Kick-off: tethered pipe inspection crawler with cable reel and handset

Drain and building-service contractors need to look inside pipes, ducts and crawl spaces without hiring a large camera van. They run the machines themselves and pay for their repairs. We plan 1,000 sets a year at a middle price.

The crawler drives itself in, lights its way and sends a live picture to the handset. It must work in pipes of 200 mm clear bore and larger, on straight, level runs with up to 100 m of cable out, dry or wet, at 0.2 m/s or more. One charge lasts two hours of work, with the crawler driving for half of that time. Expect grit, puddles and spray, but not driving under water.

The view must be adjustable from 15° down to 50° up. Setting it before each run is enough. A 50 N bump when the head runs into a step must not shift it.

A stuck crawler is pulled out backwards by its cable with 150 N. It also survives a level drop of 10 cm. Operators lean on the reel's handle with 200 N while the other hand winds.

One person carries the whole set, so it may weigh 6 kg at most. The reel, complete, stands on a van shelf bay 450 mm wide, 300 mm deep and 350 mm high.

If the link breaks, the crawler must stop within one second.

Crews already own 19 V supplies with a 5.5 x 2.1 mm barrel plug, and USB-C chargers. The set must charge from these.

A contractor's fitter must be able to change a drive motor or a damaged cable with hand tools.

Processes and suppliers are open.

---

**The cable sets the pull**

I start with the cable, because the crawler drags it. A 4 mm cable with five cores and aramid yarn weighs about 20 g/m, so 100 m is 2 kg. At a friction of 0.4 it would drag with 2 x 9.81 x 0.4 = 7.8 N. I allow 1.3 N for turning the reel, which makes 9.1 N.

I expect a crawler of about 1.73 kg. At a dry grip of 0.6 it pulls 10.2 N, which is enough. At a wet grip of 0.4 it pulls 6.8 N and would stall near 70 m. The full wet length would need a crawler of 2.3 kg, which takes the set to 5.9 kg of the 6 allowed. I leave it out, as it would only just match the drag. Instead the cable is 3 mm thick: with 9/16 of the section, 100 m weighs 1.1 kg and takes 1.1 x 9.81 x 0.4 + 1.3 = 5.6 N, to be tested wet.

Power could come down the cable. With cores of 0.08 mm², the loop over 100 m has about 44 ohm, and the 1.5 A that the crawler draws would lose 66 V. So the crawler carries a bought 11.1 V, 2.6 Ah pack, and the cable carries only video, commands and ground.

**Four motors in an 88 mm body**

Tracks would grip well, but grit gets into them and they add wearing parts. I take four wheels and skid steering. With 82 x 33 mm tyres on a 136 mm track, the tyre's shoulder lies at most √(84² + 40²) = 93 mm from the centre line at axle height, inside the pipe's 100 mm radius. A 100 mm tyre would reach 97 mm and leave almost nothing for joints and deposits.

One motor per side would need 5.1 N x 41 mm = 0.21 N m at the wheel. One per wheel needs 0.10 N m. I choose four 20 mm gearmotors with 100:1 gearboxes, each behind a 20:36 spur pair. Each wheel is rated at 0.15 N m at 60 rpm, and the current limit allows 0.45 N m. The tyres slip before the motors are overloaded.

Two motors end to end measure 89.4 mm, more than the body's outside width. One ahead of the axle and one behind it would reach 32.4 mm behind the rear axle, where only 28 mm remain to the outside of the tail. So an axle's two motors lie one above the other, 21 mm between centres. The stack is 41 mm high in a tub 44 mm deep inside.

A wheel on the motor's own 4 mm shaft would put every landing on that shaft and its small gearbox. Four soft tyres have 8.3 mm of room over the rim, partly filled with foam. Even if they gave all of it in a 10 cm drop, they would see 2 x 17 N x 0.108 m / 0.0083 m / 4 = 111 N each. The wheel's centre is 30.2 mm outside the nearest bearing, which gives 3.4 N m: over 530 MPa in a 4 mm shaft, 158 MPa in a 6 mm one. Each wheel therefore gets its own 6 mm axle of hardened 420 stainless in two ball bearings 23.3 mm apart, loaded with 255 and 144 N.

A die-cast zinc frame per axle holds both motors, the gears and the inner bearings. Casting suits 2,000 frames a year, and the bores that matter are machined afterwards. The outer bearing and the shaft seal sit in a turned aluminium cup that screws into the frame from outside and is piloted in the tub's wall. Wheel loads go mainly into the walls, and the floor screws take the drive's torque.

**Water, and a crawler that must come back**

The tub is moulded ABS with 3 mm walls. Milling a box this deep, with its bosses, a thousand times a year would be slow. Its lid is 3 mm aluminium plate, stiff between screws 70 mm apart along the sides. A 1.5 mm silicone bead in a 1.15 mm groove is squeezed by 23 %. The cups' O-rings are squeezed by 20 %. Each tail fitting has an O-ring under its flange, and a membrane breather stops a cooling hull from sucking water in.

For recovery, the yarn is crimped in a ferrule that bears in the plug's shell. From there the 150 N goes through the coupling ring and the socket to a stainless angle behind the tail's 9 mm pad. The angle hooks over two floor bosses.

**Aiming the camera**

A motor for the tilt would need a sealed drive in the head, for an adjustment made once per run. I let the operator tilt the head by hand. The housing is milled aluminium, which carries the lamps' heat and takes knocks. It hangs in a U of 2 mm stainless sheet. Disc springs press each arm between a fibre and a bronze washer. With 450 N I estimate 1.7 N m of holding torque, but a 50 N bump on the upper edge at 45° up turns the head with 1.84 N m. So the bronze washer is 0.65 mm thick, which squeezes each pair of springs by 0.45 mm, to 650 N: that holds 1.7 x 650 / 450 = 2.5 N m. Pins in notches end the travel at 20° down and 60° up.

**Winding 100 m on a shelf-sized reel**

With 145 mm between the flanges and a 90 mm drum, seven layers of 47 turns at a mean 0.35 m hold about 115 m. The 238 mm flanges stand some 50 mm above that, for careless winding. A plain lead to the handset would twist more than 250 times per run, so a bought six-way slip ring sits under a cap at the left journal.

Frames, handle and spool are moulded polypropylene. The journals run in plain bores, whose friction is the only brake. The handle is a ribbed arch screwed between the frames. The crank, of glass-filled nylon, drives the spool through a 16 mm hexagon.

The cable's inner end plugs into a socket inside the drum, reached through a hatch with a rubber cover, so a damaged cable changes without opening the reel.

**Handset and wiring**

The handset is a moulded ABS shell round a 5 inch screen, two bought thumb sticks and eight keys. Its cell sits in a hump that props it up at 16°. I must check the screen and sticks on samples before cutting moulds.

On the crawler's board only the four motor plugs are alike; no other lead fits a wrong header. The head cable has a slack loop between two glands, long enough for the lowest tilt.

**Building and repairing it**

The tail fittings go into the empty tub, where a socket or ring spanner reaches their nuts. The axle frames and half axles are built on the bench. The frames drop onto their bosses, the axles slide in by hand, and the cups are screwed home. Battery, strap, board, head and lid follow. To change a motor, the fitter takes off the lid and two wheels, unplugs the leads, undoes two cups and three floor screws, and lifts the frame out.

**Check against the brief**

- 200 mm bore: met, 93 mm of 100 mm radius.
- 100 m of cable out: to be tested in a wet pipe, where 6.8 - 5.6 leaves only 1.2 N to spare; a dry one leaves 4.6 N. A right-angle bend would cut the wet length to roughly 54 m.
- Speed: met, 0.26 m/s at 11.1 V and rated torque. With the pack down to 9 V and the wet cable's 5.6 N, about 54 rpm still give 0.23 m/s.
- Light and live picture: four 0.5 W LEDs and a bought analogue camera, to be tested over the full length of the 3 mm cable, whose cores are thin.
- Two hours: met. Half-time driving averages 0.56 + 0.35 = 0.91 A, or 2.9 h. Driving without a pause at rated torque gives only 1.8 h. The handset's 2.5 Ah cell lasts 3.6 h at 0.7 A.
- Grit, puddles and spray: to be tested on the crawler. Not shown on the reel, where the cable brings water and grit to open journals and a slip ring without stated sealing; a sealed slip ring or a journal seal must be worked out before release. Missed on the handset, which is open round its sticks and keys and must be kept dry. Rubber boots on the sticks, a mat under the keys and seals at all other openings must close it; their room in the shell is still to be worked out.
- Tilt: met, -20° to +60°.
- 50 N bump: 1.3 N m looking straight ahead, 1.67 N m just above the lower stop, and at most 1.84 N m, on the upper edge at 45° up. The washers hold 2.5 N m by calculation, to be tested wet. Tilting by hand is stiff: it takes about 67 N at the window's edge.
- 150 N recovery: to be tested on the crawler, missed on the reel. Winding it takes 10.1 N m, or 127 N at the grip, which is hard for one hand, and if it slips, the taut cable whips the crank round. A pawl must hold the spool while the operator hauls by gloved hand and winds in the slack. Its teeth on the spool, its pivot on the frame and a catch that lifts it for paying out are still to be worked out.
- 10 cm drop: the axle's stress is low; the tyres' give, the tub, and a landing on one wheel, are to be tested. The model's load of 90 N per wheel is too low and must be raised to suit.
- 200 N on the handle: to be tested.
- Mass: met, 4.4 kg estimated, before pawl and seals.
- Shelf: met, 381 x 238 x 310 mm with crank and cap.
- Stop on a broken link: set to 0.5 s, to be tested. There is no separate stop button.
- Both chargers: met. A 5.5 x 2.1 mm socket takes 19 V to the crawler's 12.6 V charger, and a USB-C socket feeds the handset's 4.2 V one.
- Repairs with hand tools: met for motor and cable, provided that spares come with leads and plugs fitted; a new cable end needs crimping, soldering and potting.
- 1,000 a year: the processes suit it.
- Middle price: not costed. Tools, made parts and bought parts must be priced before release.

**Four changes still to come**

Handset seals, the reel's sealing, the pawl and the higher drop load are not yet in the model that follows. All four hold up its release, the pawl first.

design.py (build123d, millimetres) builds the pieces and their assembly, and ends with product, the parts list, where each made piece names the folder of its shop programs. Its other words: bodies: what moves as one, the first standing still; joins: how the copies of a body hold; joints: a tree, each at 0 in the pose drawn; holds_by: the pair that keeps a setting, or hand, or load; loose: taken away before the rest moves; flexible: thin and springy; stops: copies that meet at the end of a range; couples: gears, screws, belts and cables; rolls: how it runs on the floor; cables: drawn only; order: each copy with the way it comes from, and how far; show: about six seconds of the product at work; along: threaded on before the wire is fixed; beside: lies by the product; in_place: wound, tied or threaded where it sits; yearly: how many are made in a year; spec: the ratings, loads, sizes and flows of such a product; drives: what moves each axis; tools: tool points with their payload. Part 1 of 4:

FILE: design.py
"""Tethered pipe inspection crawler, with its cable reel and handset."""

from functools import cache
from math import acos, atan, cos, degrees, pi, radians, sin, tan

from build123d import *


DRAFT, FINE_DRAFT = 1, 0.5
SHUT_OFF = 3  # the lean of an opening's edges where a mould's halves shut on each other
GATE_ROOM = 0.7  # beside a gate, whose vestige stands up to 0.5 proud
SHEET, BEND_R = 1.5, 1.5  # battery strap and tether anchor are cut from one stainless sheet

# ---------------------------------------------------------------- crawler body
BODY_W, BODY_L, NOSE_CUT, NOSE_R, TAIL_R = 88, 180, 15, 6, 7
CLEARANCE, TUB_H, WALL, TUB_EDGE_R, ROOM_CORNER_R = 16, 47, 3, 4, 2.2
LID_T, LID_CHAMFER = 3, 1.2
LID_SCREW_INSET, LID_SCREW_PITCH, LID_BOSS_R = 4, 70, 4.7
LID_SCREWS = [(s * (BODY_W / 2 - LID_SCREW_INSET), k * LID_SCREW_PITCH) for s in (-1, 1) for k in (-1, 0, 1)]
LID_SCREWS += [(0, s * (BODY_L / 2 - LID_SCREW_INSET)) for s in (-1, 1)]
CORD, CORD_INSET, CORD_BYPASS_R, GROOVE_W, GROOVE_DEPTH = 1.5, 2, 3.6, 2, 1.15  # the seal is a bead that is cured in the lid's groove
NOSE_PAD_W, TAIL_PAD_W, TAIL_PAD_T = 21, 19.4, 9  # the tail's pad ends round the tether socket, which leaves a socket spanner room at the nuts above it
FLOOR_BOSS_H, FLOOR_BOSS_D, PILOT = 9.5, 6.5, 2.3  # for tapping screws 2.9

# ---------------------------------------------------------------- wheel drive; stations count from the crawler's middle
WHEELBASE, TRACK = 124, 136
TYRE_D, TYRE_W, TYRE_WALL, TREAD_DEPTH, TREAD_BAND, TREAD_BLOCKS = 82, 33, 2.7, 1, 17, 28
AXLE_Z = TYRE_D / 2
AXLE_H = AXLE_Z - CLEARANCE
RIM_D, RIM_W, RIM_WALL, RIM_LIP_D, RIM_LIP_T, SPOKES, SPOKE_W, SPOKE_BACK = 60, 31, 2, 65, 1.5, 10, 2.6, 5
RIM_SEAT, RIM_WEB, RIM_HUB_D = 4, 3, 18
FOAM_D, FOAM_W = 76, 20
HUB_START, HUB_L, HUB_D, HUB_HEX, HUB_HEX_L, HUB_BORE_L, HUB_PIN_AT = 52, 20, 11.5, 12, 6, 11.5, 57.5  # 12 mm wheel hexagon
MOTOR_D, MOTOR_FLATS, GEARBOX_L, MOTOR_L, MOTOR_FACE = 20, 15.4, 19.7, 44.7, 22  # 20 mm gearmotor with a 130 can; an axle's two lie one above the other
MOTOR_HOLES, MOTOR_BOSS_D, MOTOR_BOSS_L, MOTOR_SCREW_AT = 15, 7, 1.5, 24.2
SHAFT_D, SHAFT_FLAT, SHAFT_L = 4, 1.5, 14  # D-shaft 4 x 3.5
MODULE, PINION_TEETH, GEAR_TEETH, PRESSURE_ANGLE, BACKLASH, MESH_ANGLE = 0.8, 20, 36, 20, 0.04, 28
GEAR_AT, GEAR_W, GEAR_HUB_D, GEAR_HUB_L, GEAR_NOSE_D, PINION_HUB_D, PINION_HUB_L, LEAD_IN = 24.9, 4, 12.8, 7.7, 7.1, 10, 6, 0.3
GEAR_CENTRES, GEAR_RATIO = MODULE * (PINION_TEETH + GEAR_TEETH) / 2, GEAR_TEETH / PINION_TEETH
BEARING_AT, BEARING_D, BEARING_W, BEARING_RING = 35.3, 13, 5, 8.2  # bearing 686 in the cup; it locates the axle
TAIL_BEARING_AT, TAIL_BEARING_D, TAIL_BEARING_W, TAIL_BEARING_RING, TAIL_BEARING_BORE = 12, 11, 5, 6.9, 5  # bearing 685 in the frame; the axle's nose slides into it
SEAT_FIT, SHOULDER_D, MOTOR_SEAT_D, SEAT_STOCK = 0.01, 9.2, 20.6, 0.3
# a cup holds each axle's bearing and seal; it is screwed into the frame with 4 N m, and pilots the frame in the tub's wall
CUP_FROM, CUP_AT, CUP_HEAD_AT, CUP_END, CUP_D, CUP_FLATS, CUP_BORE = 29.4, 33.8, 44.2, 46.5, 18.4, 19, 10
CUP_THREAD, CUP_PITCH, CUP_RELIEF_D, CUP_RELIEF_W, CUP_FACE_D = 14, 0.75, 13, 1.2, 19.4  # M14 x 0.75
CUP_SEAL_AT, CUP_SEAL_BORE, CUP_CORD, CUP_GROOVE_D, CUP_GROOVE_W = 40.2, 16, 1.5, 16.1, 2  # O-ring 16 x 1.5, squeezed by a fifth
CLIP_T, CLIP_BORE, CLIP_GAP, CLIP_GROOVE_D, CLIP_GROOVE_W = 0.5, 11.7, 3.5, 13.7, 0.6  # snap ring for a 13 bore
SEAL_AT, SEAL_D, SEAL_W, WALL_BOSS_AT, WALL_BOSS_W, WALL_BORE = 41.7, 15, 4, 38, 24, 18.5
AXLE_D, AXLE_FIT, NOSE_PLAY, AXLE_PLAY, PIN_D, PIN_L = 6, 0.004, 0.008, 0.02, 2, 10  # seat k5, nose g6; spring pin ISO 8752
AXLE_FROM, AXLE_STEP, COLLAR_AT, AXLE_END, COLLAR_D, AXLE_FLAT = 11.2, 17.3, 29, 63, 7.5, 2.6  # its flat drives in the gear's D-bore
# the axle frame's sizes hold at its parting face, and count from the axle
PARTING, CASTING_END, SPINE_T, SPINE_NOTCH, LOBE_END, LOBE_FROM, CAST_R = 9, -11, 2.2, (14, 11), 31, 21.4, 0.8
GEARCASE_FROM, GEAR_ROOM_FROM, GEAR_ROOM_TO, GEARCASE_TO, GEAR_ROOM_FLOOR, GEAR_ROOM_ROOF, GEARCASE_TOP = 20.8, 24.4, 29.4, 34.4, -16, 17, 21
CRADLE_D, CRADLE_LIP, HUB_ROOM_ROOF, GEAR_LIFT = CUP_THREAD - CUP_PITCH, -5, 8.2, 1.5  # the gear's hub drops over a lip into a cradle, which keeps it in line until the axle is in
SLOPE_FROM, SLOPE_TO = 2, 0  # the back slopes away from the terminals of switch and charging socket
PEDESTAL_FROM, PEDESTAL_TO, PEDESTAL_TOP, BASE_TOP, BASE_UNDER = 10.4, 17.2, 8.5, -13, -17
FRAME_SCREWS, FRAME_PILOTS, FRAME_SCREW_HOLE = [(-6.5, -6.5), (6.5, -6.5), (0, 3)], (6.4, 6.4, 7), 3.2  # the outer two floor bosses locate the frame; the screws take the drive's torque

# ---------------------------------------------------------------- electrics in the tub
PACK_L, PACK_W, PACK_H, PAD_T, PAD_SQUEEZE = 68, 56, 19, 2, 0.6  # three cells 18650
PACK_Z = WALL + PAD_T - PAD_SQUEEZE
STRAP_W, STRAP_L, STRAP_Z, POST_D, PACK_RIB_L, PACK_RIB_H = 66, 52, PACK_Z + PACK_H, 8, 16, 14
BOARD_T = 1.6
MAIN_W, MAIN_L, MAIN_HOLES, EAR, STANDOFF_L, STANDOFF_THREAD = 68, 56, (71, 64), 8, 6, 4.4
MAIN_Z = CLEARANCE + STRAP_Z + SHEET + STANDOFF_L
MOTOR_ROW, PLUG_ROW, TERMINAL_T = 17.2, 13, 3
PH_REACH, XH_REACH, PH_H, XH_H = 8.3, 11.3, 4.8, 6.1  # JST PH and XH, side entry, plugged
SOCKET_Z, PANEL_HOLE, PANEL_NUT_T, SOCKET_THREAD_L = 42, 12.1, 2.2, 13  # GX12 socket, M12 x 1
SOCKET_FLANGE_T, SOCKET_NOSE_L, PANEL_NUT_FLATS, PLUG_L = 2, 5, 14, 30
SHELL_AT, SHELL_THREAD, SHELL_THREAD_L, SHELL_ROOM, SHELL_NECK, FERRULE_D, FERRULE_L = 8, 9, 3, 8.2, 19.5, 7, 6  # the tether's yarn is folded back and crimped in a ferrule, which bears on the neck of the plug's shell
SLEEVE_D, SLEEVE_GRIP, SLEEVE_L, SLEEVE_BEND_R, SLEEVE_BEND, SLEEVE_ROLL = 4.6, 6, 40, 40, 48, 150
SWITCH_X, JACK_X, TUB_VENT_X, SWITCH_Z, JACK_HOLE = -18.3, 15.5, 30.5, 54.5, 8.1
ANCHOR_W, ANCHOR_FOOT_W, ANCHOR_TOE, ANCHOR_HOLE = 20, 26, 6, 6.7
GLAND_X, GLAND_Z, GLAND_D, GLAND_FLATS, GLAND_H, GLAND_THREAD_L, GLAND_NUT_T, HEAD_CABLE = 17, 35, 6, 8, 9.5, 6, 2.2, 2.8  # cable gland M6 x 1
PANEL_CORD, PANEL_GROOVE_W, PANEL_GROOVE_DEPTH = 1, 1.3, 0.78  # an O-ring lies under the flange of each fitting
GROMMET_LIP, TIE_W, TIE_BEHIND = 1.2, 2.5, 4.5

# ---------------------------------------------------------------- camera head; heights count from the tilt axis along the lens
PIVOT_Z, PIVOT_REACH, TILT, TILT_RANGE = 49, 32, 50, (-20, 60)
HEAD_W, HEAD_R, HEAD_BACK, HEAD_RIM, HEAD_WALL = 52, 8, -8, 23, 3
ROOM_W, ROOM_H, ROOM_R, LEDGE, WELL_W = 46, 38, 5.5, 4, 22
WINDOW_Z, WINDOW_T, WINDOW_SCREWS = HEAD_RIM, 3, (23, 46.5)
GASKET_CORD, GASKET_LAND, GASKET_GROOVE_W, GASKET_GROOVE_DEPTH = 1.2, 1.5, 1.5, 0.9  # the window lies flat on the rim, with an O-ring inboard of its screws
CAMERA_W, CAMERA_HOLES, CAMERA_POST_L = 32, 28, 10  # board camera with an M12 x 0.5 lens
LAMP_Z = LEDGE + BOARD_T + CAMERA_POST_L
LAMP_W, LAMP_H, LAMP_HOLE, LAMP_PLUG_AT, LED_PITCH = 44, 36, 16, (-3, -13), (36, 16)
REFLECTOR_Z, REFLECTOR_T, DISH_D, DISH_DEPTH, LENS_RING_D, LED_CONE_D = 19, 3.6, 35, 2.1, 19, 9  # it ends 0.4 under the window, so that no stack of boards and standoffs lifts that off its O-ring
LENS_D, LENS_SHOULDER, SHIELD_D, SHIELD_L = 9, 18.5, 12, 5
VENT_AT, VENT_HOLE, VENT_PITCH, VENT_THREAD_L, VENT_D = 11, 8, 0.75, 6, 13
ARM_H, ARM_T, ARM_BEND_R, NOSE_SCREWS, FRICTION_T, FRICTION_D, PIVOT_WASHER_T = 16, 2, 2, 13, 0.8, 11, 0.65
PIVOT_D, PIVOT_L, PIVOT_THREAD, PIVOT_THREAD_L = 6, 5, 5, 8  # the shoulder bottoms on the housing, and so sets the springs' squeeze
DISC_D, DISC_BORE, DISC_T, DISC_FREE = 12.5, 6.2, 0.7, 1  # disc spring DIN 2093 A 12.5: two in series, squeezed 0.45, press with 650 N
DISC_AT = FRICTION_T + ARM_T + PIVOT_WASHER_T
NOSE_HOLE_D, NOSE_HOLE_L = 4, 6.5  # blind, for inserts M3
ARM_SPAN = HEAD_W + 2 * FRICTION_T
STOP_R, STOP_D, STOP_L, STOP_DEPTH = 7.2, 3, 8, 5.8

# ---------------------------------------------------------------- reel; stations count from its middle, frame heights from the spool's axis
REEL_AT, REEL_YAW, SPOOL_Z, CRANK_ANGLE = (134, 280), -2.5, 139, 38
REEL_WALL, RIB = 2.5, 1.6
FLANGE_D, FLANGE_IN, FLANGE_OUT, WEB_AT, DRUM_D, DRUM_END, DISH_R, DISH_AT, FLANGE_CROWN = 238, 82.5, 91.5, 84.5, 90, 71, 77, 72.5, 99
POCKETS, POCKET_D, POCKET_AT = 10, 35, 97
JOURNAL_D, JOURNAL_FROM, JOURNAL_TO, CORE_D, SPINDLE_BORE, SPINDLE_BORE_L, FUNNEL_L, THRUST_RIB_T = 24, 103.5, 117, 30, 9, 12, 16, 2.6
DRIVE_HEX, HEX_FLOOR, CRANK_SEAT = 16, 82, 120.1  # the crank's hexagon reaches in between the spokes; its shoulder screw bottoms on the insert and leaves it 0.3 of end play
DRUM_SPOKES, DRUM_SPOKE_T, SPOOL_SCREW_AT, SPOOL_PIN_AT = 6, 3, 36.5, 25
DRUM_SOCKET_AT, HATCH_W, HATCH_L, LEAD_NOTCH_W, LEAD_NOTCH_L = 30, 28, 55, 12, 38  # the tether plugs in through a hatch in the drum
COVER_LAP, COVER_LIP_T, COVER_BARB, COVER_BEAD, TETHER_EXIT = 3, 1, 0.7, (3, 1.5), (6, 48)  # a rubber cover lies flush in the hatch's rebate
POTTING_D, POTTING_L, INLINE_D, INLINE_L, INLINE_TAIL, INLINE_THREAD = 10, 8, 8, 18, 6, 6  # the drum's socket is potted on a lead, whose in-line plug passes the spindle's bore
TETHER, COIL_D = 3, 132
FRAME_TOP, FRAME_KNEE, FRAME_SHOULDER, FOOT_TOP, FLARE_FROM, FLARE_TO = 167, 45, 128, -92, -82, -76
SEAM, FRAME_IN, FRAME_IN_TOP, FRAME_OUT, FRAME_OUT_TOP, FOOT_IN, FOOT_OUT, CHEEK_OUT = 91.5, 108, 96, 128, 116, 99, 131, 123
FRAME_BORE, FRAME_HUB_AT, CAP_SEAT = 24.5, 104, 131
CRANK_BOSS_D, RELIEF_D, RELIEF_AT = 25.5, 27.5, 116  # only the journals run in the frames; the crank clears them
TUBE_D, TUBE_WALL, TUBE_END, TUBE_PITCH, TUBE_Z = 18, 1, 123, 174, 17
TOP_HALF_W, TOP_R, WAIST = 17.5, 20, (60, -26)
HANDLE_SCREWS, HANDLE_SCREW_Y, HANDLE_BLOCK_IN = 18, 145, 70.5
GRIP_W, GRIP_H, GRIP_TOP, GRIP_ARC_R, GRIP_RIBS, GRIP_RIB_PITCH, GRIP_BLEND, GRIP_DOT = 26, 15, 171, 280, 23, 1.25, 3, 3.5
CAP_D, CAP_L, CAP_WALL, CAP_HOLE_AT, CAP_HOLE_ANGLE, CAP_HOLE, BOOT_BEND_R, BOOT_BEND = 46, 37, 2, 25, 65, 6, 20, 45
RING_D, RING_L, RING_FLANGE_D, RING_FLANGE_T, RING_HOLES, ROTOR_D, ROTOR_L = 22, 17, 44.5, 2.4, 35, 7.8, 8.9  # slip ring capsule
ROTOR_END = CAP_SEAT - RING_FLANGE_T - ROTOR_L
HOSE_D, HOSE_BORE, HOSE_LAP, HOSE_GRIP = 9, 6, 7, 11  # a hose is tied over the rotor and pressed into the spindle's taper, 0.2 tight at its end; between them it is free to bend
HOSE_END = HEX_FLOOR - HOSE_GRIP
CRANK_R, CRANK_IN, CRANK_HUB_OUT, CRANK_OUT, CRANK_HUB_D, CRANK_END_D, CRANK_END_T = 80, 133, 143, 149, 38, 28, 3
CRANK_RIBS, CRANK_RIB_FROM, CRANK_RIB_PITCH = 4, 28, 11
KNOB_D, KNOB_L, KNOB_PIN_D, KNOB_PIN_L = 24, 62, 8, 40  # on a shoulder screw ISO 7379

# ---------------------------------------------------------------- handset; depths count from its face
HANDSET_AT, HANDSET_YAW, HANDSET_TILT = (-235, 48.5), 1.5, 16
CASE_W, CASE_H, CASE_T, CASE_R, CASE_WALL, CASE_SCREWS = 168, 85, 23, 13, 2, (149, 66)
VIEW_W, VIEW_H, VIEW_Y, VIEW_MARGIN, BEZEL_BEVEL = 108, 64.8, 0.5, 0.5, 1.2  # the active area of a 5 inch TFT, 800 x 480
SCREEN_W, SCREEN_H, SCREEN_T, SCREEN_Y, SCREEN_PLAY = 120.7, 75.8, 3.2, VIEW_Y - 2, 0.3  # its standard panel, with the wide border below
STICK_X, STICK_Y, STICK_HOLE, STICK_D, STICK_TOP, STICK_SKIRT, STICK_SWING = 70, 11, 14.6, 17, 9.5, 4.2, 25
STICK_BODY_W, STICK_BODY_H, STICK_PIVOT_H, STICK_LEVER_H, STICK_STEM, POT_W, POT_T = 13.2, 11.2, 6.3, 18.6, 4, 9.6, 3.4  # through-hole joystick of the RKJXV kind
STICK_LEGS, STICK_LEG_HOLE, POT_ROW, POT_PITCH, POT_HOLE, STICK_TURNS = (12.65, 10), 1.5, 8.73, 2.5, 1, (90, 0)  # each is turned so that its potentiometers lie away from the screen
KEY_W, KEY_H, KEY_R, KEY_TOP, KEY_PITCH, KEY_Y, KEY_TRAVEL, KEY_PLAY = 7.6, 9, 2, 2.5, (9.6, 13), -17.5, 0.3, 0.35
KEY_SWITCH_H = 9.5
KEYS = [(s * STICK_X + i * KEY_PITCH[0] / 2, KEY_Y + j * KEY_PITCH[1] / 2) for s in (-1, 1) for j in (1, -1) for i in (-1, 1)]
SLIDER_AT, SLIDER_TRAVEL, SLIDER_WINDOW = (-64.5, 32.5), 3.6, (9, 7)
MARKS, MARK_D, MARK_DEPTH, LIGHT_PIPE_D, LIGHT_PIPE_FOOT, HANDSET_LAMP_H = [(x, -1.5) for x, _ in KEYS[:2]], 5, 0.4, 3, 4.5, 1  # the lamps for a low battery and for charging
DECK_TOP = -CASE_WALL - STICK_BODY_H - 0.5  # the handset's board
STICK_PIVOT = DECK_TOP + STICK_PIVOT_H
DECK_UNDER = DECK_TOP - BOARD_T
DECK_W, DECK_FROM, DECK_TO, DECK_R, DECK_NOTCH = 161, -39.7, 38, 9, (-11, 28, 23)
USB_X, USB_MOUTH, USB_W, USB_H, USB_L = -46, -42.1, 8.9, 3.2, 6.8  # USB-C receptacle; its mouth lies 0.2 behind the outside, so that a plug goes home
USB_BAY_W, USB_WALL, USB_TAB_W, USB_TAB_TO = 15, 1.2, 13, -40.9
LEAD_SOCKET_Z = -12.6
LEAD_PLUG_AT, SCREEN_PLUG_AT, CELL_PLUG_AT, BUZZER_AT = (0, 8), (24, 14), (53, 12), (-54, -12)
HUMP_W, HUMP_FROM, HUMP_TO, HUMP_ROOT_R = 90, -6, 35, CASE_WALL / 2  # the cell's hump props the handset up
BACK_PLAY, BACK_GATE_X, BACK_GATE_W = 0.25, -CASE_W / 4, 5
CELL_L, CELL_W, CELL_T, CELL_Y = 68, 32, 10, 16


# ================================================================ helpers
def lean(height, angle=DRAFT):
    return height * tan(radians(angle))


def polar(radius, angle):
    return radius * cos(radians(angle)), radius * sin(radians(angle))


def grid(width, height):
    return [(i * width / 2, j * height / 2) for j in (-1, 1) for i in (-1, 1)]


def both_sides(corners):
    """The corners of the right side, from below, and their mirror images."""
    return [*corners, *[(-x, *rest) for x, *rest in reversed(corners)]]


def outline(corners, inset=0):
    """A polygon through (x, y) or (x, y, corner radius), moved in by inset."""
    points = [c[:2] for c in corners]
    area = sum(a[0] * b[1] - a[1] * b[0] for a, b in zip(points, points[1:] + points[:1]))
    with BuildSketch() as sketch:
        Polygon(*(points if area > 0 else points[::-1]), align=None)
        for x, y, radius in (c for c in corners if len(c) > 2):
            fillet(sketch.vertices().sort_by_distance((x, y, 0))[0], radius)
        if inset:
            offset(amount=-inset)
    return sketch.sketch


def oblong(width, height, radius=0, at=(0, 0), angle=0):
    with BuildSketch() as sketch:
        with Locations(at):
            RectangleRounded(width, height, radius, angle) if radius else Rectangle(width, height, angle)
    return sketch.sketch


def slot(a, b, width):
    with BuildSketch() as sketch:
        SlotCenterPoint((Vector(a) + Vector(b)) / 2, b, width)
    return sketch.sketch


def hexagon(across_flats):
    with BuildSketch() as sketch:
        RegularPolygon(across_flats / 2, 6, major_radius=False)
    return sketch.sketch


def prism(sketch, start, end, angle=0, edge=0):
    """The sketch from height start to end, narrowing by the draft angle, with the edge at its end rounded."""
    way = 1 if end > start else -1
    with BuildPart() as body:
        extrude(Pos(0, 0, start) * sketch, amount=end - start, dir=(0, 0, 1))
        if angle:
            draft([f for f in body.faces() if abs(f.normal_at().Z) < 0.01], Plane((0, 0, start), z_dir=(0, 0, way)), angle)
        if edge:
            fillet(body.faces().sort_by(Axis.Z)[-1 if way > 0 else 0].edges(), edge)
    return body.part


def turned(profile, at=(0, 0)):
    """The profile (radius, height) or (radius, height, corner radius), turned about an upright axis."""
    with BuildPart() as body:
        revolve(Plane.XZ * outline(profile), Axis.Z)
    return Pos(*at) * body.part


def post(diameter, start, end, at=(0, 0), angle=0):
    """A round boss or hole that narrows from start to end by the draft angle."""
    return turned([(0, start), (diameter / 2, start), (diameter / 2 - lean(abs(end - start), angle), end), (0, end)], at)


def across(sketch, width):
    """A sketch in y and z, run along x to both sides."""
    return Plane.YZ * prism(sketch, -width / 2, width / 2)


def countersink(head, hole, top, depth, at=(0, 0)):
    return turned([(0, top), (head / 2, top), (hole / 2, top - (head - hole) / 2), (hole / 2, top - depth), (0, top - depth)], at)


def drilled(diameter, depth):
    """A blind hole down from z = 0, with its drill's point."""
    return turned([(0, 0.1), (diameter / 2, 0.1), (diameter / 2, -depth), (0, -depth - 0.3 * diameter)])


def bent(path, width, thickness=SHEET, radius=BEND_R):
    """A strip of sheet along its middle line in y and z, with the bend radius in each corner."""
    with BuildSketch() as section:
        with BuildLine():
            FilletPolyline(*path, radius=radius + thickness / 2)
        trace(line_width=thickness)
    return across(section.sketch, width)


def facing(at, way, up=(0, 0, 1)):
    """A place whose z points along way, and whose y points up."""
    return Location(Plane(origin=at, z_dir=way, x_dir=Vector(up).cross(Vector(way))))


def on_wall(end, x, z):
    """A place on the outside of the tub's nose (end -1) or tail (end 1)."""
    return facing((x, end * (BODY_L / 2 - lean(CLEARANCE + TUB_H - z)), z), (0, end, -lean(1)))


OVER = Rot(180, 0, 0)
TUB = Pos(0, 0, CLEARANCE)
LID = Pos(0, 0, CLEARANCE + TUB_H)
MAIN = Pos(0, 0, MAIN_Z + BOARD_T)
CORNERS = grid(2, 2)  # side and end: front left, front right, rear left, rear right
DRIVES = [facing((0, end * WHEELBASE / 2, AXLE_Z), (side, 0, 0)) for side, end in CORNERS]
NOSE = on_wall(-1, 0, PIVOT_Z)
TAIL = on_wall(1, 0, SOCKET_Z)
SWITCH, JACK, TUB_VENT = [on_wall(1, x, SWITCH_Z) for x in (SWITCH_X, JACK_X, TUB_VENT_X)]
NOSE_GLAND = on_wall(-1, GLAND_X, GLAND_Z)
HEAD = NOSE * Pos(0, 0, PIVOT_REACH) * Rot(-TILT - DRAFT, 0, 0)
CHEEKS = [facing((side * HEAD_W / 2, 0, 0), (side, 0, 0), (0, 1, 0)) for side in (-1, 1)]
VENT = facing((0, HEAD_W / 2, VENT_AT), (0, 1, 0))
NOSE_PAD_T = LID_SCREW_INSET + LID_BOSS_R
END_HOLES = [(TAIL, PANEL_HOLE, TAIL_PAD_T), (SWITCH, PANEL_HOLE, WALL), (JACK, JACK_HOLE, WALL), (TUB_VENT, JACK_HOLE, WALL), (NOSE_GLAND, GLAND_D + 0.1, WALL)]
NOSE_HOLES = [NOSE * Pos(k * NOSE_SCREWS / 2, 0) for k in (-1, 1)]
AXLES = [facing((0, end * WHEELBASE / 2, AXLE_Z), (0, -end, 0)) for end in (-1, 1)]  # z points to the crawler's middle
AXLE_SIDES = [facing((0, 0, 0), (side, 0, 0), (0, -side, 0)) for side in (-1, 1)]  # on an axle frame: z points outward, x to the crawler's middle
MOTOR_AT = polar(GEAR_CENTRES, -MESH_ANGLE)
MOTOR_SCREWS = [(MOTOR_AT[0] + k * MOTOR_HOLES / 2, MOTOR_AT[1]) for k in (-1, 1)]
PINION_SCREW = facing((0, 0, GEAR_W + PINION_HUB_L / 2), (1, 0, 0))
# where the floor screws' heads lie on the frames' bases
FRAME_SEATS = [axle * Pos(x, BASE_TOP - lean(PARTING - z), z) * Rot(-90, 0, 0) for axle in AXLES for x, z in FRAME_SCREWS]
FLOOR_SCREWS = [(seat.position.X, seat.position.Y) for seat in FRAME_SEATS]
ANCHOR_BOSSES = [(x, 0) for x, _ in FRAME_SCREWS[:2]]
ANCHOR = TUB * Pos(0, WHEELBASE / 2 - FRAME_SCREWS[0][1], WALL + 0.2) * Rot(-DRAFT, 0, 0)  # its foot lies under the rear frame, over two of the floor bosses

REEL = Pos(*REEL_AT, SPOOL_Z) * Rot(0, 0, REEL_YAW)
FRAMES = [REEL * facing((0, 0, 0), (side, 0, 0)) for side in (-1, 1)]
SPOOL = FRAMES[1] * Rot(0, 0, 90 - CRANK_ANGLE)  # x points to the crank's grip
HALVES = [SPOOL * OVER, SPOOL]
SECTORS = [360 * k / DRUM_SPOKES for k in range(DRUM_SPOKES)]
SPOOL_SCREWS = [polar(SPOOL_SCREW_AT, angle) for angle in SECTORS if angle != 180]  # the socket clamps the last sector
TUBES = [(k * TUBE_PITCH / 2, TUBE_Z - SPOOL_Z) for k in (-1, 1)]
CAP = FRAMES[0] * Pos(0, 0, CAP_SEAT)
CAP_SCREWS = [polar(RING_HOLES / 2, a) for a in (0, 120, 240)]
CAP_EXIT = facing((*polar(CAP_D / 2 - lean(CAP_HOLE_AT), CAP_HOLE_ANGLE), CAP_HOLE_AT), (*polar(1, CAP_HOLE_ANGLE), 0))

HANDSET = Pos(*HANDSET_AT) * Rot(0, 0, HANDSET_YAW) * Rot(HANDSET_TILT, 0, 0) * Pos(0, CASE_H / 2, CASE_T)
LEAD_SOCKET = facing((0, CASE_H / 2 - lean(CASE_T + LEAD_SOCKET_Z), LEAD_SOCKET_Z), (0, 1, lean(1)))
SOLE = Pos(0, -CASE_H / 2, -CASE_T) * Rot(-HANDSET_TILT, 0, 0)  # the floor, as the handset sees it
CELL = SOLE * Pos(0, CELL_Y + CASE_H / 2, CASE_WALL)
STICK_PLACES = [Pos(k * STICK_X, STICK_Y) * Rot(0, 0, turn) for k, turn in zip((-1, 1), STICK_TURNS)]


# ================================================================ crawler body
def body_outline(inset=0):
    w, l = BODY_W / 2, BODY_L / 2
    return outline(both_sides([(w - NOSE_CUT, -l, NOSE_R), (w, NOSE_CUT - l, NOSE_R), (w, l, TAIL_R)]), inset)


def lid_boss_outline(x, y, radius, reach):
    """Round a lid screw, and from there out into the wall."""
    out = Vector(x, 0).normalized() if x else Vector(0, y).normalized()
    with BuildSketch() as sketch:
        with Locations(Location((x, y), out.get_signed_angle(Vector(1, 0)))):
            Circle(radius)
            Rectangle(reach, 2 * radius, align=(Align.MIN, Align.CENTER))
    return sketch.sketch


@cache
def seal_path():
    """The lid seal follows the wall, and passes inboard of each screw."""
    with BuildSketch() as sketch:
        add(body_outline(CORD_INSET))
        for x, y in LID_SCREWS:
            add(lid_boss_outline(x, y, CORD_BYPASS_R, 2 * CORD_BYPASS_R), mode=Mode.SUBTRACT)
        offset(amount=-CORD)
        offset(amount=CORD)
    return sketch.sketch


def room_outline():
    """The rim's inner edge; its rounded corners leave the lid seal a full seat."""
    with BuildSketch() as sketch:
        add(body_outline(WALL))
        add([lid_boss_outline(x, y, LID_BOSS_R, 2 * LID_BOSS_R) for x, y in LID_SCREWS if x or y > 0], mode=Mode.SUBTRACT)
        offset(amount=-ROOM_CORNER_R)
        offset(amount=ROOM_CORNER_R)
        add(oblong(NOSE_PAD_W, 2 * NOSE_PAD_T, 2, (0, -BODY_L / 2)), mode=Mode.SUBTRACT)
    return sketch.sketch


def axle_bore(stock=0):
    """A bearing cup's seat in the wall, with a lead-in for its O-ring."""
    r, mouth = (WALL_BORE - stock) / 2, BODY_W / 2
    return turned([(0, GEARCASE_TO), (r, GEARCASE_TO), (r, mouth - 1.6), (WALL_BORE / 2 + 0.6, mouth), (0, mouth)])


def wall_boss(width, reach, height):
    """A pad that rises from the floor and ends in an arch round a hole along x; its sizes hold at the hole's height."""
    boss = prism(oblong(2 * reach + 2 * lean(height), width + 2 * lean(height)), 0, height + width / 2, DRAFT)
    return boss.fillet(width / 2 - 0.5, boss.edges().filter_by(Axis.X).group_by(Axis.Z)[-1])


def nose_cores():
    return [facing((place.position.X, -BODY_L / 2, PIVOT_Z), (0, -1, 0)) * post(4.1, 30, 0.5 - NOSE_HOLE_L, angle=FINE_DRAFT) for place in NOSE_HOLES]


def socket_core():
    return facing((0, BODY_L / 2, SOCKET_Z), (0, 1, 0)) * post(PANEL_HOLE, 30, -TAIL_PAD_T - 1.5, angle=DRAFT)


@cache
def make_tub(machined=True):
    """As moulded, the cups' seats are 0.3 small and of the end walls' holes only those in the pads are cored."""
    pad_core, reach, socket = BODY_L / 2 - NOSE_PAD_T + 3.6, 2 * LID_BOSS_R, SOCKET_Z - CLEARANCE
    with BuildPart() as room:
        add(prism(room_outline(), TUB_H, WALL, DRAFT, TUB_EDGE_R - WALL))
        add([Pos(side * (WALL_BOSS_AT + reach), end * WHEELBASE / 2) * wall_boss(WALL_BOSS_W, reach, AXLE_H) for side, end in CORNERS], mode=Mode.SUBTRACT)
        add(Pos(0, TAIL.position.Y) * Rot(0, 0, 90) * wall_boss(TAIL_PAD_W, TAIL_PAD_T, socket), mode=Mode.SUBTRACT)
        add([post(POST_D, 0, STRAP_Z, at, FINE_DRAFT) for at in grid(*MAIN_HOLES)], mode=Mode.SUBTRACT)
        add([prism(oblong(POST_D, POST_D / 2, at=at), 0, STRAP_Z, FINE_DRAFT) for at in grid(MAIN_HOLES[0] + POST_D, MAIN_HOLES[1])], mode=Mode.SUBTRACT)  # a rib ties each post to the wall
    with BuildPart() as cores:  # they keep the bosses' walls even
        add([post(4.8, 0, TUB_H - 9, Vector(x, y) - Vector(x, y).normalized(), FINE_DRAFT) for x, y in LID_SCREWS[:-1] if not (x and y)])
        add([post(5, 0, AXLE_H - WALL_BORE / 2, at, FINE_DRAFT) for at in grid(BODY_W - 2 * (LID_SCREW_INSET + 0.8), 2 * (LID_SCREW_PITCH + 1.2))])
        add([prism(oblong(ANCHOR_W - 4, 4.4, 1.5, (0, end * pad_core)), 0, top - CLEARANCE, FINE_DRAFT) for end, top in ((-1, PIVOT_Z - 4.5), (1, SOCKET_Z - 8))])
        add([post(2.6, TUB_H, PIVOT_Z + 4.5 - CLEARANCE, (k * 6.4, -pad_core), FINE_DRAFT) for k in (-1, 1)])
    with BuildPart() as tub:
        add(prism(body_outline(), TUB_H, 0, DRAFT, TUB_EDGE_R))
        add([room.part, cores.part], mode=Mode.SUBTRACT)
        add([post(FLOOR_BOSS_D, WALL, FLOOR_BOSS_H, at, DRAFT) for at in FLOOR_SCREWS])
        add([prism(oblong(PACK_RIB_L, 2, 0.6, (0, k * (PACK_W / 2 + 1.2))), WALL, PACK_RIB_H, DRAFT) for k in (-1, 1)])  # they locate the battery
        add([post(PILOT + 0.05, FLOOR_BOSS_H, 2.2, at, FINE_DRAFT) for at in FLOOR_SCREWS], mode=Mode.SUBTRACT)
        add([post(4.04, STRAP_Z, WALL, at, FINE_DRAFT) for at in grid(*MAIN_HOLES)], mode=Mode.SUBTRACT)
        add([post(3.53, TUB_H, TUB_H - (12 if x and y else 13 if y > 0 else 7), (x, y), FINE_DRAFT) for x, y in LID_SCREWS], mode=Mode.SUBTRACT)
        holes = [drive * axle_bore(0 if machined else 0.3) for drive in DRIVES]
        holes += [place * post(diameter, 1, -depth - 1) for place, diameter, depth in END_HOLES] if machined else [socket_core(), *nose_cores()]
        holes += [place * post(NOSE_HOLE_D, 1, -NOSE_HOLE_L) for place in NOSE_HOLES if machined]
        add([TUB.inverse() * hole for hole in holes], mode=Mode.SUBTRACT)
    return tub.part


@cache
def make_lid():
    with BuildSketch() as groove:
        add(seal_path())
        offset(amount=GROOVE_W / 2)
        offset(seal_path(), amount=-GROOVE_W / 2, mode=Mode.SUBTRACT)
    with BuildPart() as lid:
        extrude(body_outline(), amount=LID_T)
        chamfer(lid.faces().sort_by(Axis.Z)[-1].edges(), LID_CHAMFER)
        extrude(groove.sketch, amount=GROOVE_DEPTH, dir=(0, 0, 1), mode=Mode.SUBTRACT)
        add([countersink(5.6, 2.9, LID_T, LID_T, at) for at in LID_SCREWS], mode=Mode.SUBTRACT)
    return lid.part


def cord_along(sketch, diameter):
    path = sketch.wire()
    with BuildPart() as seal:
        with BuildSketch(Plane(path @ 0, z_dir=path % 0)):
            Circle(diameter / 2)
        sweep(path=path)
    return seal.part


def eared_outline(width, length):
    """A plate between the motors, with an ear at each corner that reaches a post in the tub's wall."""
    w, l, (x, y) = width / 2, length / 2, [pitch / 2 for pitch in MAIN_HOLES]
    inner, outer, near, far = x - EAR / 2 - 1, x + EAR / 2, l - 4, y + EAR / 2
    corner = [(w, near, 1), (outer, near, 2), (outer, far, 3), (inner, far, 3), (inner, l, 1)]
    with BuildSketch() as sketch:
        add(outline(both_sides([*[(a, -b, r) for a, b, r in reversed(corner)], *corner])))
        with GridLocations(*MAIN_HOLES, 2, 2):
            Circle(1.6, mode=Mode.SUBTRACT)
    return sketch.sketch


def make_battery_strap():
    with BuildPart() as strap:
        extrude(eared_outline(STRAP_W, STRAP_L), amount=SHEET)
    return strap.part


def make_battery_pad():
    with BuildPart() as pad:
        extrude(oblong(PACK_L - 8, PACK_W - 16, 3), amount=PAD_T)
    return pad.part


def anchor_eye():
    """The socket's axis in the middle of the anchor's upright, as y and z from the holes in its foot."""
    eye = (ANCHOR.inverse() * TAIL * Pos(0, 0, -TAIL_PAD_T - SHEET / 2)).position
    return eye.Y, eye.Z


def anchor_plan(length):
    """The foot with its two holes, and behind it the strip that is bent up."""
    with BuildSketch() as plan:
        add(outline(both_sides([(ANCHOR_FOOT_W / 2, -ANCHOR_TOE, 4), (ANCHOR_FOOT_W / 2, ANCHOR_TOE - 2, 2), (ANCHOR_W / 2, ANCHOR_TOE + 1, 1), (ANCHOR_W / 2, length)])))
        with Locations(ANCHOR_BOSSES):
            Circle(ANCHOR_HOLE / 2, mode=Mode.SUBTRACT)
    return plan.sketch


def make_tether_anchor():
    y, z = anchor_eye()
    tip = z + ANCHOR_W / 2
    with BuildPart() as anchor:
        add(bent([(-ANCHOR_TOE, SHEET / 2), (y, SHEET / 2), (y, tip)], ANCHOR_FOOT_W))
        add(prism(anchor_plan(y + SHEET), 0, tip), mode=Mode.INTERSECT)
        fillet(anchor.edges().filter_by(Axis.Y).group_by(Axis.Z)[-1], ANCHOR_W / 2 - 1)
        add(facing((0, y, z), (0, 1, 0)) * post(PANEL_HOLE + 0.4, -SHEET, SHEET), mode=Mode.SUBTRACT)
    return anchor.part


def make_main_board():
    with BuildPart() as board:
        extrude(eared_outline(MAIN_W, MAIN_L), amount=BOARD_T)
    return board.part


# ================================================================ wheel drive
def frame_section():
    """An axle frame as seen from the tub's end: its base, two pedestals, and a case round each gear."""
    half = [(GEARCASE_FROM, BASE_UNDER), (GEARCASE_FROM, -GEARCASE_TOP), (GEARCASE_TO, -GEARCASE_TOP), (GEARCASE_TO, GEARCASE_TOP), (GEARCASE_FROM, GEARCASE_TOP), (GEARCASE_FROM, HUB_ROOM_ROOF), (GEAR_ROOM_FROM, HUB_ROOM_ROOF),
            (GEAR_ROOM_FROM, GEAR_ROOM_ROOF), (GEAR_ROOM_TO, GEAR_ROOM_ROOF), (GEAR_ROOM_TO, GEAR_ROOM_FLOOR), (GEAR_ROOM_FROM, GEAR_ROOM_FLOOR), (GEAR_ROOM_FROM, CRADLE_LIP), (GEARCASE_FROM, CRADLE_LIP),
            (GEARCASE_FROM, BASE_TOP), (PEDESTAL_TO, BASE_TOP), (PEDESTAL_TO, PEDESTAL_TOP), (PEDESTAL_FROM, PEDESTAL_TOP), (PEDESTAL_FROM, BASE_TOP)]
    return outline(both_sides([(x, y, CAST_R) for x, y in half]))


def bearing_core(start=GEARCASE_TO + 1):
    """The slide's pin, which cores the cup's thread, the gear's cradle and the bearing's seat of one side."""
    r, seat, step, floor = CRADLE_D / 2 - SEAT_STOCK, TAIL_BEARING_D / 2 - SEAT_STOCK, PEDESTAL_TO + 1, TAIL_BEARING_AT + SEAT_STOCK
    return turned([(0, start), (r + lean(start - GEARCASE_TO), start), (r - lean(GEARCASE_TO - step), step), (seat, step), (seat - lean(step - floor), floor), (SHOULDER_D / 2, floor),
                   (SHOULDER_D / 2 - 0.1, PEDESTAL_FROM - 1), (0, PEDESTAL_FROM - 1)])


def frame_bore():
    """From outside: the cup's face and thread, the gear's cradle, and the bearing's seat with its lead-in."""
    face, thread, cradle, seat, mouth = CUP_FACE_D / 2, CUP_THREAD / 2, CRADLE_D / 2, (TAIL_BEARING_D - SEAT_FIT) / 2, TAIL_BEARING_AT + TAIL_BEARING_W - LEAD_IN
    return turned([(0, GEARCASE_TO + 1), (face, GEARCASE_TO + 1), (face, CUP_AT), (thread, CUP_AT), (thread, GEAR_AT), (cradle, GEAR_AT), (cradle, mouth + cradle - seat), (seat, mouth), (seat, TAIL_BEARING_AT), (0, TAIL_BEARING_AT)])


@cache
def make_axle_frame(machined=True):
    """The axle is x, y is up, and the motors lie toward +z. Each side's thread, bearing seat and motor pilot are cut in one set-up."""
    web, r = (GEARCASE_FROM + GEAR_ROOM_FROM) / 2, MOTOR_D / 2
    spine = outline(both_sides([(web, BASE_UNDER + 1), (web, GEARCASE_TOP - 1), (GEARCASE_FROM - 2, GEARCASE_TOP - 1, 2), (*SPINE_NOTCH, 2)]))
    slope = outline([(SLOPE_FROM, CASTING_END), (GEARCASE_TOP, SLOPE_TO), (GEARCASE_TOP, CASTING_END)])
    lobe = prism(oblong(GEAR_ROOM_FROM - LOBE_FROM, MOTOR_D, at=((GEAR_ROOM_FROM + LOBE_FROM) / 2, -MOTOR_AT[1])), PARTING, LOBE_END, DRAFT)
    lobe = lobe.fillet(0.7 * r, lobe.edges().filter_by(Axis.X).group_by(Axis.Z)[-1])
    with BuildPart() as frame:
        add(prism(frame_section(), PARTING, CASTING_END, DRAFT))
        add(prism(spine, PARTING, PARTING - SPINE_T, DRAFT))
        fillet([e for e in frame.edges(Select.NEW) if abs(e.center().Z - PARTING + SPINE_T) < 0.01], CAST_R / 2)
        add(across(slope, BODY_W), mode=Mode.SUBTRACT)
        with PolarLocations(0, 2):
            add(lobe)
        for side in AXLE_SIDES:
            add(side * bearing_core(), mode=Mode.SUBTRACT)
            if machined:
                add(side * frame_bore(), mode=Mode.SUBTRACT)
                add([side * post(MOTOR_SEAT_D, 0, MOTOR_FACE, MOTOR_AT), side * post(MOTOR_BOSS_D, MOTOR_FACE, GEAR_AT, MOTOR_AT)], mode=Mode.SUBTRACT)
                add([side * countersink(5.6 + 2 * (GEAR_ROOM_FROM - MOTOR_SCREW_AT), 2.7, GEAR_ROOM_FROM, GEAR_ROOM_FROM - MOTOR_FACE, at) for at in MOTOR_SCREWS], mode=Mode.SUBTRACT)
        for (x, z), pilot in zip(FRAME_SCREWS, FRAME_PILOTS if machined else ()):
            under = facing((x, FLOOR_BOSS_H - AXLE_H, z), (0, -1, 0))
            add([under * post(pilot, 0, 2), under * post(FRAME_SCREW_HOLE, 0, BASE_UNDER - BASE_TOP)], mode=Mode.SUBTRACT)
    return frame.part


def spur(teeth):
    """An involute wheel with a tooth on +x."""
    pitch = MODULE * teeth / 2
    base, root, tip = pitch * cos(radians(PRESSURE_ANGLE)), pitch - 1.25 * MODULE, pitch + MODULE
    involute = lambda r: tan(acos(base / r)) - acos(base / r)
    half = lambda r: degrees((pi * MODULE / 2 - BACKLASH) / (2 * pitch) + involute(pitch) - involute(max(r, base)))
    radii = [max(root, base) + (tip - max(root, base)) * k * k / 25 for k in range(6)]
    with BuildSketch() as wheel:
        with BuildLine():
            for angle in (360 * k / teeth for k in range(teeth)):
                for side in (-1, 1):
                    Spline([polar(r, angle + side * half(r)) for r in radii])
                    if root < base:
                        Line(polar(root, angle + side * half(root)), polar(base, angle + side * half(base)))
                RadiusArc(polar(tip, angle - half(tip)), polar(tip, angle + half(tip)), -tip)
                RadiusArc(polar(root, angle + half(root)), polar(root, angle + 360 / teeth - half(root)), -root)
        make_face()
    return wheel.sketch


def bore_with_lead_ins(diameter, start, end, lead=LEAD_IN):
    r = diameter / 2
    return turned([(0, start), (r + lead, start), (r, start + lead), (r, end - lead), (r + lead, end), (0, end)])


def pin_hole(station):
    return Plane.XZ * post(PIN_D, -HUB_D, HUB_D, (0, station))


def gear_bore():
    """A D, with its flat toward +y."""
    with BuildSketch() as bore:
        Circle(AXLE_D / 2)
        add(oblong(AXLE_D, 2, at=(0, AXLE_FLAT + 1)), mode=Mode.SUBTRACT)
    return bore.sketch


@cache
def make_axle_gear():
    """z = 0 is the inner face of its teeth. It floats on the axle's flat, between the collar and the tail bearing's inner ring."""
    hub, nose = GEAR_HUB_D / 2, GEAR_NOSE_D / 2
    with BuildPart() as gear:
        extrude(spur(GEAR_TEETH), amount=GEAR_W)
        add(turned([(0, 0), (hub, 0), (hub, hub - nose - GEAR_HUB_L), (nose, -GEAR_HUB_L), (0, -GEAR_HUB_L)]))
        add([prism(gear_bore(), -GEAR_HUB_L, GEAR_W), bore_with_lead_ins(AXLE_D - 2, -GEAR_HUB_L, GEAR_W, 1 + LEAD_IN)], mode=Mode.SUBTRACT)
    return gear.part


@cache
def make_pinion():
    """Its set screw lies along +x, on the flat of the motor's shaft."""
    with BuildPart() as pinion:
        extrude(spur(PINION_TEETH), amount=GEAR_W)
        add(post(PINION_HUB_D, GEAR_W, GEAR_W + PINION_HUB_L))
        add([bore_with_lead_ins(SHAFT_D, 0, GEAR_W + PINION_HUB_L), PINION_SCREW * post(3, 0, PINION_HUB_D)], mode=Mode.SUBTRACT)
    return pinion.part

def axle_profile():
    """Radius and station along the stub axle, from its inner end at 0: the nose, the gear's seat, the collar, the bearing's tight seat, and the track of seal and hub."""
    nose, seat, slide, collar = (TAIL_BEARING_BORE - NOSE_PLAY) / 2, (AXLE_D + AXLE_FIT) / 2, (AXLE_D - AXLE_PLAY) / 2, COLLAR_D / 2
    track = BEARING_AT + BEARING_W
    corners = [(nose - 0.8, AXLE_FROM), (nose, AXLE_FROM + 0.8), (nose, AXLE_STEP), (slide - 0.2, AXLE_STEP), (slide, AXLE_STEP + 0.2), (slide, COLLAR_AT), (collar, COLLAR_AT),
               (collar, BEARING_AT), (seat, BEARING_AT), (seat, track), (slide, track + 0.2), (slide, AXLE_END - 0.5), (slide - 0.5, AXLE_END)]
    return [(r, station - AXLE_FROM) for r, station in corners]


def make_stub_axle():
    profile = axle_profile()
    with BuildPart() as axle:
        add(turned([(0, 0), *profile, (0, profile[-1][1])]))
        add([prism(oblong(AXLE_D, 2, at=(0, AXLE_FLAT - AXLE_PLAY + 1)), 0, COLLAR_AT - AXLE_FROM), pin_hole(HUB_PIN_AT - AXLE_FROM)], mode=Mode.SUBTRACT)
    return axle.part


def make_bearing_cup():
    """z = 0 is the shoulder that bears on the axle frame."""
    r, thread, relief, flats, seat, seal = CUP_D / 2, CUP_THREAD / 2, CUP_RELIEF_D / 2, CUP_FLATS / 2, (BEARING_D - SEAT_FIT) / 2, SEAL_D / 2
    tip, bearing, ring, seal_floor, head, end = [at - CUP_AT for at in (CUP_FROM, BEARING_AT, CUP_SEAL_AT, SEAL_AT, CUP_HEAD_AT, CUP_END)]
    with BuildPart() as cup:
        add(prism(hexagon(CUP_FLATS), tip, end))
        add(turned([(0, tip), (relief, tip), (thread, tip + thread - relief), (thread, -CUP_RELIEF_W), (relief, -CUP_RELIEF_W), (relief, 0), (r - LEAD_IN, 0), (r, LEAD_IN), (r, head),
                    (flats + 2, head), (flats + 2, end - 0.8), (flats - 0.2, end), (0, end)]), mode=Mode.INTERSECT)
        add(turned([(0, tip), (CUP_BORE / 2, tip), (CUP_BORE / 2, bearing), (seat, bearing), (seat, seal_floor - LEAD_IN), (seat + LEAD_IN, seal_floor), (seal, seal_floor), (seal, end - 0.7), (seal + 0.4, end), (0, end)]), mode=Mode.SUBTRACT)
        add([sleeve(CUP_FLATS, CUP_GROOVE_D, CUP_GROOVE_W, ring - CUP_GROOVE_W / 2), post(CLIP_GROOVE_D, bearing + BEARING_W, bearing + BEARING_W + CLIP_GROOVE_W)], mode=Mode.SUBTRACT)
    return cup.part


def make_hex_hub():
    neck, r, corner = HUB_L - HUB_HEX_L, HUB_D / 2, HUB_HEX / 2 + 1.2
    with BuildPart() as hub:
        extrude(hexagon(HUB_HEX), amount=HUB_L)
        add(turned([(0, 0), (r - 0.5, 0), (r, 0.5), (r, neck), (corner, neck + 0.8), (corner, HUB_L - 0.8), (r, HUB_L), (0, HUB_L)]), mode=Mode.INTERSECT)
        add(turned([(0, 0), (AXLE_D / 2 + 0.4, 0), (AXLE_D / 2, 0.4), (AXLE_D / 2, HUB_BORE_L), (2.9, HUB_BORE_L), (2.9, HUB_BORE_L + 0.6), (2, HUB_BORE_L + 1.15), (2, HUB_L), (0, HUB_L)]), mode=Mode.SUBTRACT)
        add(pin_hole(HUB_PIN_AT - HUB_START), mode=Mode.SUBTRACT)
    return hub.part


@cache
def make_rim():
    r, w, hub_r = RIM_D / 2, RIM_W / 2, RIM_HUB_D / 2
    bore, face, hub_top = r - RIM_WALL, w + RIM_LIP_T, RIM_SEAT + RIM_WEB + 4
    with BuildPart() as rim:
        spoke = prism(oblong(bore + 1 - (hub_r - 1.5), SPOKE_W, at=((bore + hub_r - 0.5) / 2, 0)), SPOKE_BACK, face, 2)
        with PolarLocations(0, SPOKES // 2):
            add([Pos(0, k * 0.6) * Rot(0, 0, k * 11) * spoke for k in (-1, 1)])
        add(turned([(0, 0), (r - 1, 0), (r - 1, face - 0.5), (r - 8, face - 1), (hub_r - 1, hub_top - 0.5), (0, hub_top - 0.5)]), mode=Mode.INTERSECT)
        add(turned([(bore, SPOKE_BACK), (bore + lean(w + SPOKE_BACK, FINE_DRAFT), -w), (r - 0.8, -w), (r - lean(RIM_W - 1, FINE_DRAFT), 1 - w), (r, w),
                    (RIM_LIP_D / 2, w), (RIM_LIP_D / 2, face), (bore + 1.6, face), (bore + 0.4, w)]))
        add(turned([(0, RIM_SEAT - HUB_HEX_L + 1), (hub_r - 0.2, RIM_SEAT - HUB_HEX_L + 1), (hub_r, SPOKE_BACK), (hub_r - 0.4, hub_top, 0.8), (0, hub_top)]))
        add(prism(hexagon(HUB_HEX + 0.3), RIM_SEAT - HUB_HEX_L + 1, RIM_SEAT, FINE_DRAFT), mode=Mode.SUBTRACT)
        add([post(4.5, RIM_SEAT, hub_top), post(11, hub_top, RIM_SEAT + RIM_WEB, angle=3)], mode=Mode.SUBTRACT)
    return rim.part


def tyre_body(inset=0, bead=RIM_D / 2):
    r, w = TYRE_D / 2 - inset, TYRE_W / 2 - inset
    half = [(bead, w - 1), (RIM_LIP_D / 2 + 0.2, w - 1), (r - 6.5 + inset, w, 4), (r - 0.9, w - 0.4, 4.2 - inset), (r, TREAD_BAND / 2 - 2, 30)]
    return turned([*half, *[(a, -b, *rest) for a, b, *rest in reversed(half)]])


@cache
def make_tyre():
    r, band, groove = TYRE_D / 2, TREAD_BAND / 2, 1.2
    floor = r - TREAD_DEPTH
    bar = lambda path: Plane.YZ * prism(outline([*[(y + groove / 2, z) for y, z in path], *[(y - groove / 2, z) for y, z in reversed(path)]]), floor, r + 1)
    with BuildPart() as tyre:
        add(tyre_body())
        add(tyre_body(TYRE_WALL, RIM_D / 2 - 1), mode=Mode.SUBTRACT)
        add([turned([(floor - 0.1, k * band - 0.6), (r + 1, k * band - 0.8), (r + 1, k * band + 0.8), (floor - 0.1, k * band + 0.6)]) for k in (-1, 1)], mode=Mode.SUBTRACT)
        with PolarLocations(0, TREAD_BLOCKS):
            add([bar([(-1.6, -band), (-0.8, -2), (0.8, 1), (1.6, band)]), Rot(0, 0, 180 / TREAD_BLOCKS) * bar([(-1.2, -band + 2.2), (-1.2, -3), (1.2, 2), (1.2, band - 2.2)])], mode=Mode.SUBTRACT)
        sipe = [(floor, band), (floor - 0.3, band + 3.6), (floor - 1.5, band + 6), (floor - 4, band + 8.2), (r + 1, band + 8.2), (r + 1, band)]
        with PolarLocations(0, 2 * TREAD_BLOCKS):
            add([Plane.XZ * prism(outline([(a, k * b) for a, b in sipe]), -groove / 2, groove / 2) for k in (-1, 1)], mode=Mode.SUBTRACT)
    return tyre.part


def make_tyre_insert():
    return sleeve(FOAM_D, RIM_D, FOAM_W, -FOAM_W / 2)


# ================================================================ camera head
def stop_notch():
    """The stop pin's way round the end of an arm, in the bracket's y and z about the tilt axis."""
    low, high = [180 - t - DRAFT for t in TILT_RANGE]
    corner = lambda angle, radius, side: (Rot(0, 0, angle) * Pos(radius, side * STOP_D / 2)).position
    inner = STOP_R - STOP_D / 2 - 0.4
    with BuildSketch() as notch:
        Polygon(corner(high, 2, -1), corner(high, ARM_H, -1), corner(low, ARM_H, 1), corner(low, 2, 1), align=None)
        Circle(inner, mode=Mode.SUBTRACT)
    return notch.sketch


@cache
def arm_outline():
    """An arm from the nose to its round end, in y and z about the tilt axis."""
    with BuildSketch() as arm:
        Rectangle(ARM_H, PIVOT_REACH, align=(Align.CENTER, Align.MAX))
        Circle(ARM_H / 2)
        add(stop_notch(), mode=Mode.SUBTRACT)
        Circle(PIVOT_D / 2 + 0.1, mode=Mode.SUBTRACT)
    return arm.sketch


def make_camera_bracket():
    w, tip = (ARM_SPAN + ARM_T) / 2, PIVOT_REACH + ARM_H
    with BuildPart() as bracket:
        add(Rot(0, 0, 90) * bent(both_sides([(w, tip), (w, ARM_T / 2)]), ARM_H, ARM_T, ARM_BEND_R))
        add(across(Pos(0, PIVOT_REACH) * arm_outline(), 2 * HEAD_W), mode=Mode.INTERSECT)
        add([post(3.4, 0, ARM_T, (k * NOSE_SCREWS / 2, 0)) for k in (-1, 1)], mode=Mode.SUBTRACT)
    return bracket.part


def tapped(size, thread, drill, depth):
    """A blind tapped hole down from z = 0, with its drill's point."""
    return turned([(0, 0), (size / 2, 0), (size / 2, -thread), (drill / 2, -thread), (drill / 2, -depth), (0, -depth - 0.3 * drill)])


def gasket_path(grow=0):
    """The middle of the window's groove, which follows the room's edge."""
    out = GASKET_LAND + grow
    return oblong(ROOM_W + 2 * out, ROOM_H + 2 * out, ROOM_R + out)


@cache
def make_camera_housing():
    with BuildPart() as housing:
        with BuildSketch(Plane.XY.offset(HEAD_BACK)):
            RectangleRounded(HEAD_W, HEAD_W, HEAD_R)
        extrude(amount=HEAD_RIM - HEAD_BACK)
        chamfer(housing.faces().sort_by(Axis.Z)[0].edges(), 1)
        add([prism(oblong(ROOM_W, ROOM_H, ROOM_R), LEDGE, HEAD_RIM), prism(oblong(WELL_W, ROOM_H - 2, ROOM_R), HEAD_BACK + HEAD_WALL, LEDGE)], mode=Mode.SUBTRACT)
        add(prism(gasket_path(GASKET_GROOVE_W / 2) - gasket_path(-GASKET_GROOVE_W / 2), HEAD_RIM - GASKET_GROOVE_DEPTH, HEAD_RIM), mode=Mode.SUBTRACT)
        add([post(GLAND_D, HEAD_BACK, 0), VENT * post(VENT_HOLE, 0, -(HEAD_W - ROOM_H) / 2 - 1)], mode=Mode.SUBTRACT)
        add([Pos(*at, HEAD_RIM) * tapped(2, 6, 1.6, 7.5) for at in grid(*WINDOW_SCREWS)], mode=Mode.SUBTRACT)
        add([Pos(*at, LEDGE) * tapped(2, 5.5, 1.6, 7) for at in grid(CAMERA_HOLES, CAMERA_HOLES)], mode=Mode.SUBTRACT)
        add([cheek * tapped(PIVOT_THREAD, PIVOT_THREAD_L + 1.5, 4.2, PIVOT_THREAD_L + 3) for cheek in CHEEKS], mode=Mode.SUBTRACT)
        add([cheek * Pos(0, -STOP_R) * drilled(STOP_D, STOP_DEPTH + 1) for cheek in CHEEKS], mode=Mode.SUBTRACT)
    return housing.part


def window_outline():
    with BuildSketch() as sketch:
        RectangleRounded(HEAD_W, HEAD_W, HEAD_R)
        with GridLocations(*WINDOW_SCREWS, 2, 2):
            Circle(1.2, mode=Mode.SUBTRACT)
    return sketch.sketch


def make_window():
    with BuildPart() as window:
        extrude(window_outline(), amount=WINDOW_T)
    return window.part


@cache
def make_reflector():
    t, ring, floor = REFLECTOR_T, LENS_RING_D / 2, REFLECTOR_T - DISH_DEPTH
    with BuildPart() as reflector:
        add(prism(oblong(ROOM_W - 0.4, ROOM_H - 0.4, ROOM_R), 0, t, 2))
        add(prism(oblong(ROOM_W, ROOM_H - 2 * GATE_ROOM), 0, t, 2), mode=Mode.INTERSECT)  # its corners locate it, and its long sides leave the gate room
        add(turned([(ring - 0.6, t), (ring, floor), (DISH_D / 2 - 4, floor), (DISH_D / 2, t)]), mode=Mode.SUBTRACT)
        add(turned([(0, 0), (SHIELD_D / 2 + 0.2, 0), (SHIELD_D / 2 + 0.5, t), (0, t)]), mode=Mode.SUBTRACT)
        add([turned([(0, 0), (2.6, 0), (2.7, 0.8), (LED_CONE_D / 2 - 0.6, t), (0, t)], at) for at in grid(*LED_PITCH)], mode=Mode.SUBTRACT)
        add([post(3, 0, LAMP_Z + BOARD_T - REFLECTOR_Z, at, 2) for at in grid(LAMP_W - 5, LAMP_H - 9)])  # feet on the LED board
    return reflector.part


def make_light_shield():
    return sleeve(SHIELD_D, LENS_D, SHIELD_L)


def make_led_board():
    with BuildPart() as board:
        with BuildSketch():
            RectangleRounded(LAMP_W, LAMP_H, ROOM_R)
            Circle(LAMP_HOLE / 2, mode=Mode.SUBTRACT)
            with GridLocations(CAMERA_HOLES, CAMERA_HOLES, 2, 2):
                Circle(1.1, mode=Mode.SUBTRACT)
        extrude(amount=BOARD_T)
    return board.part
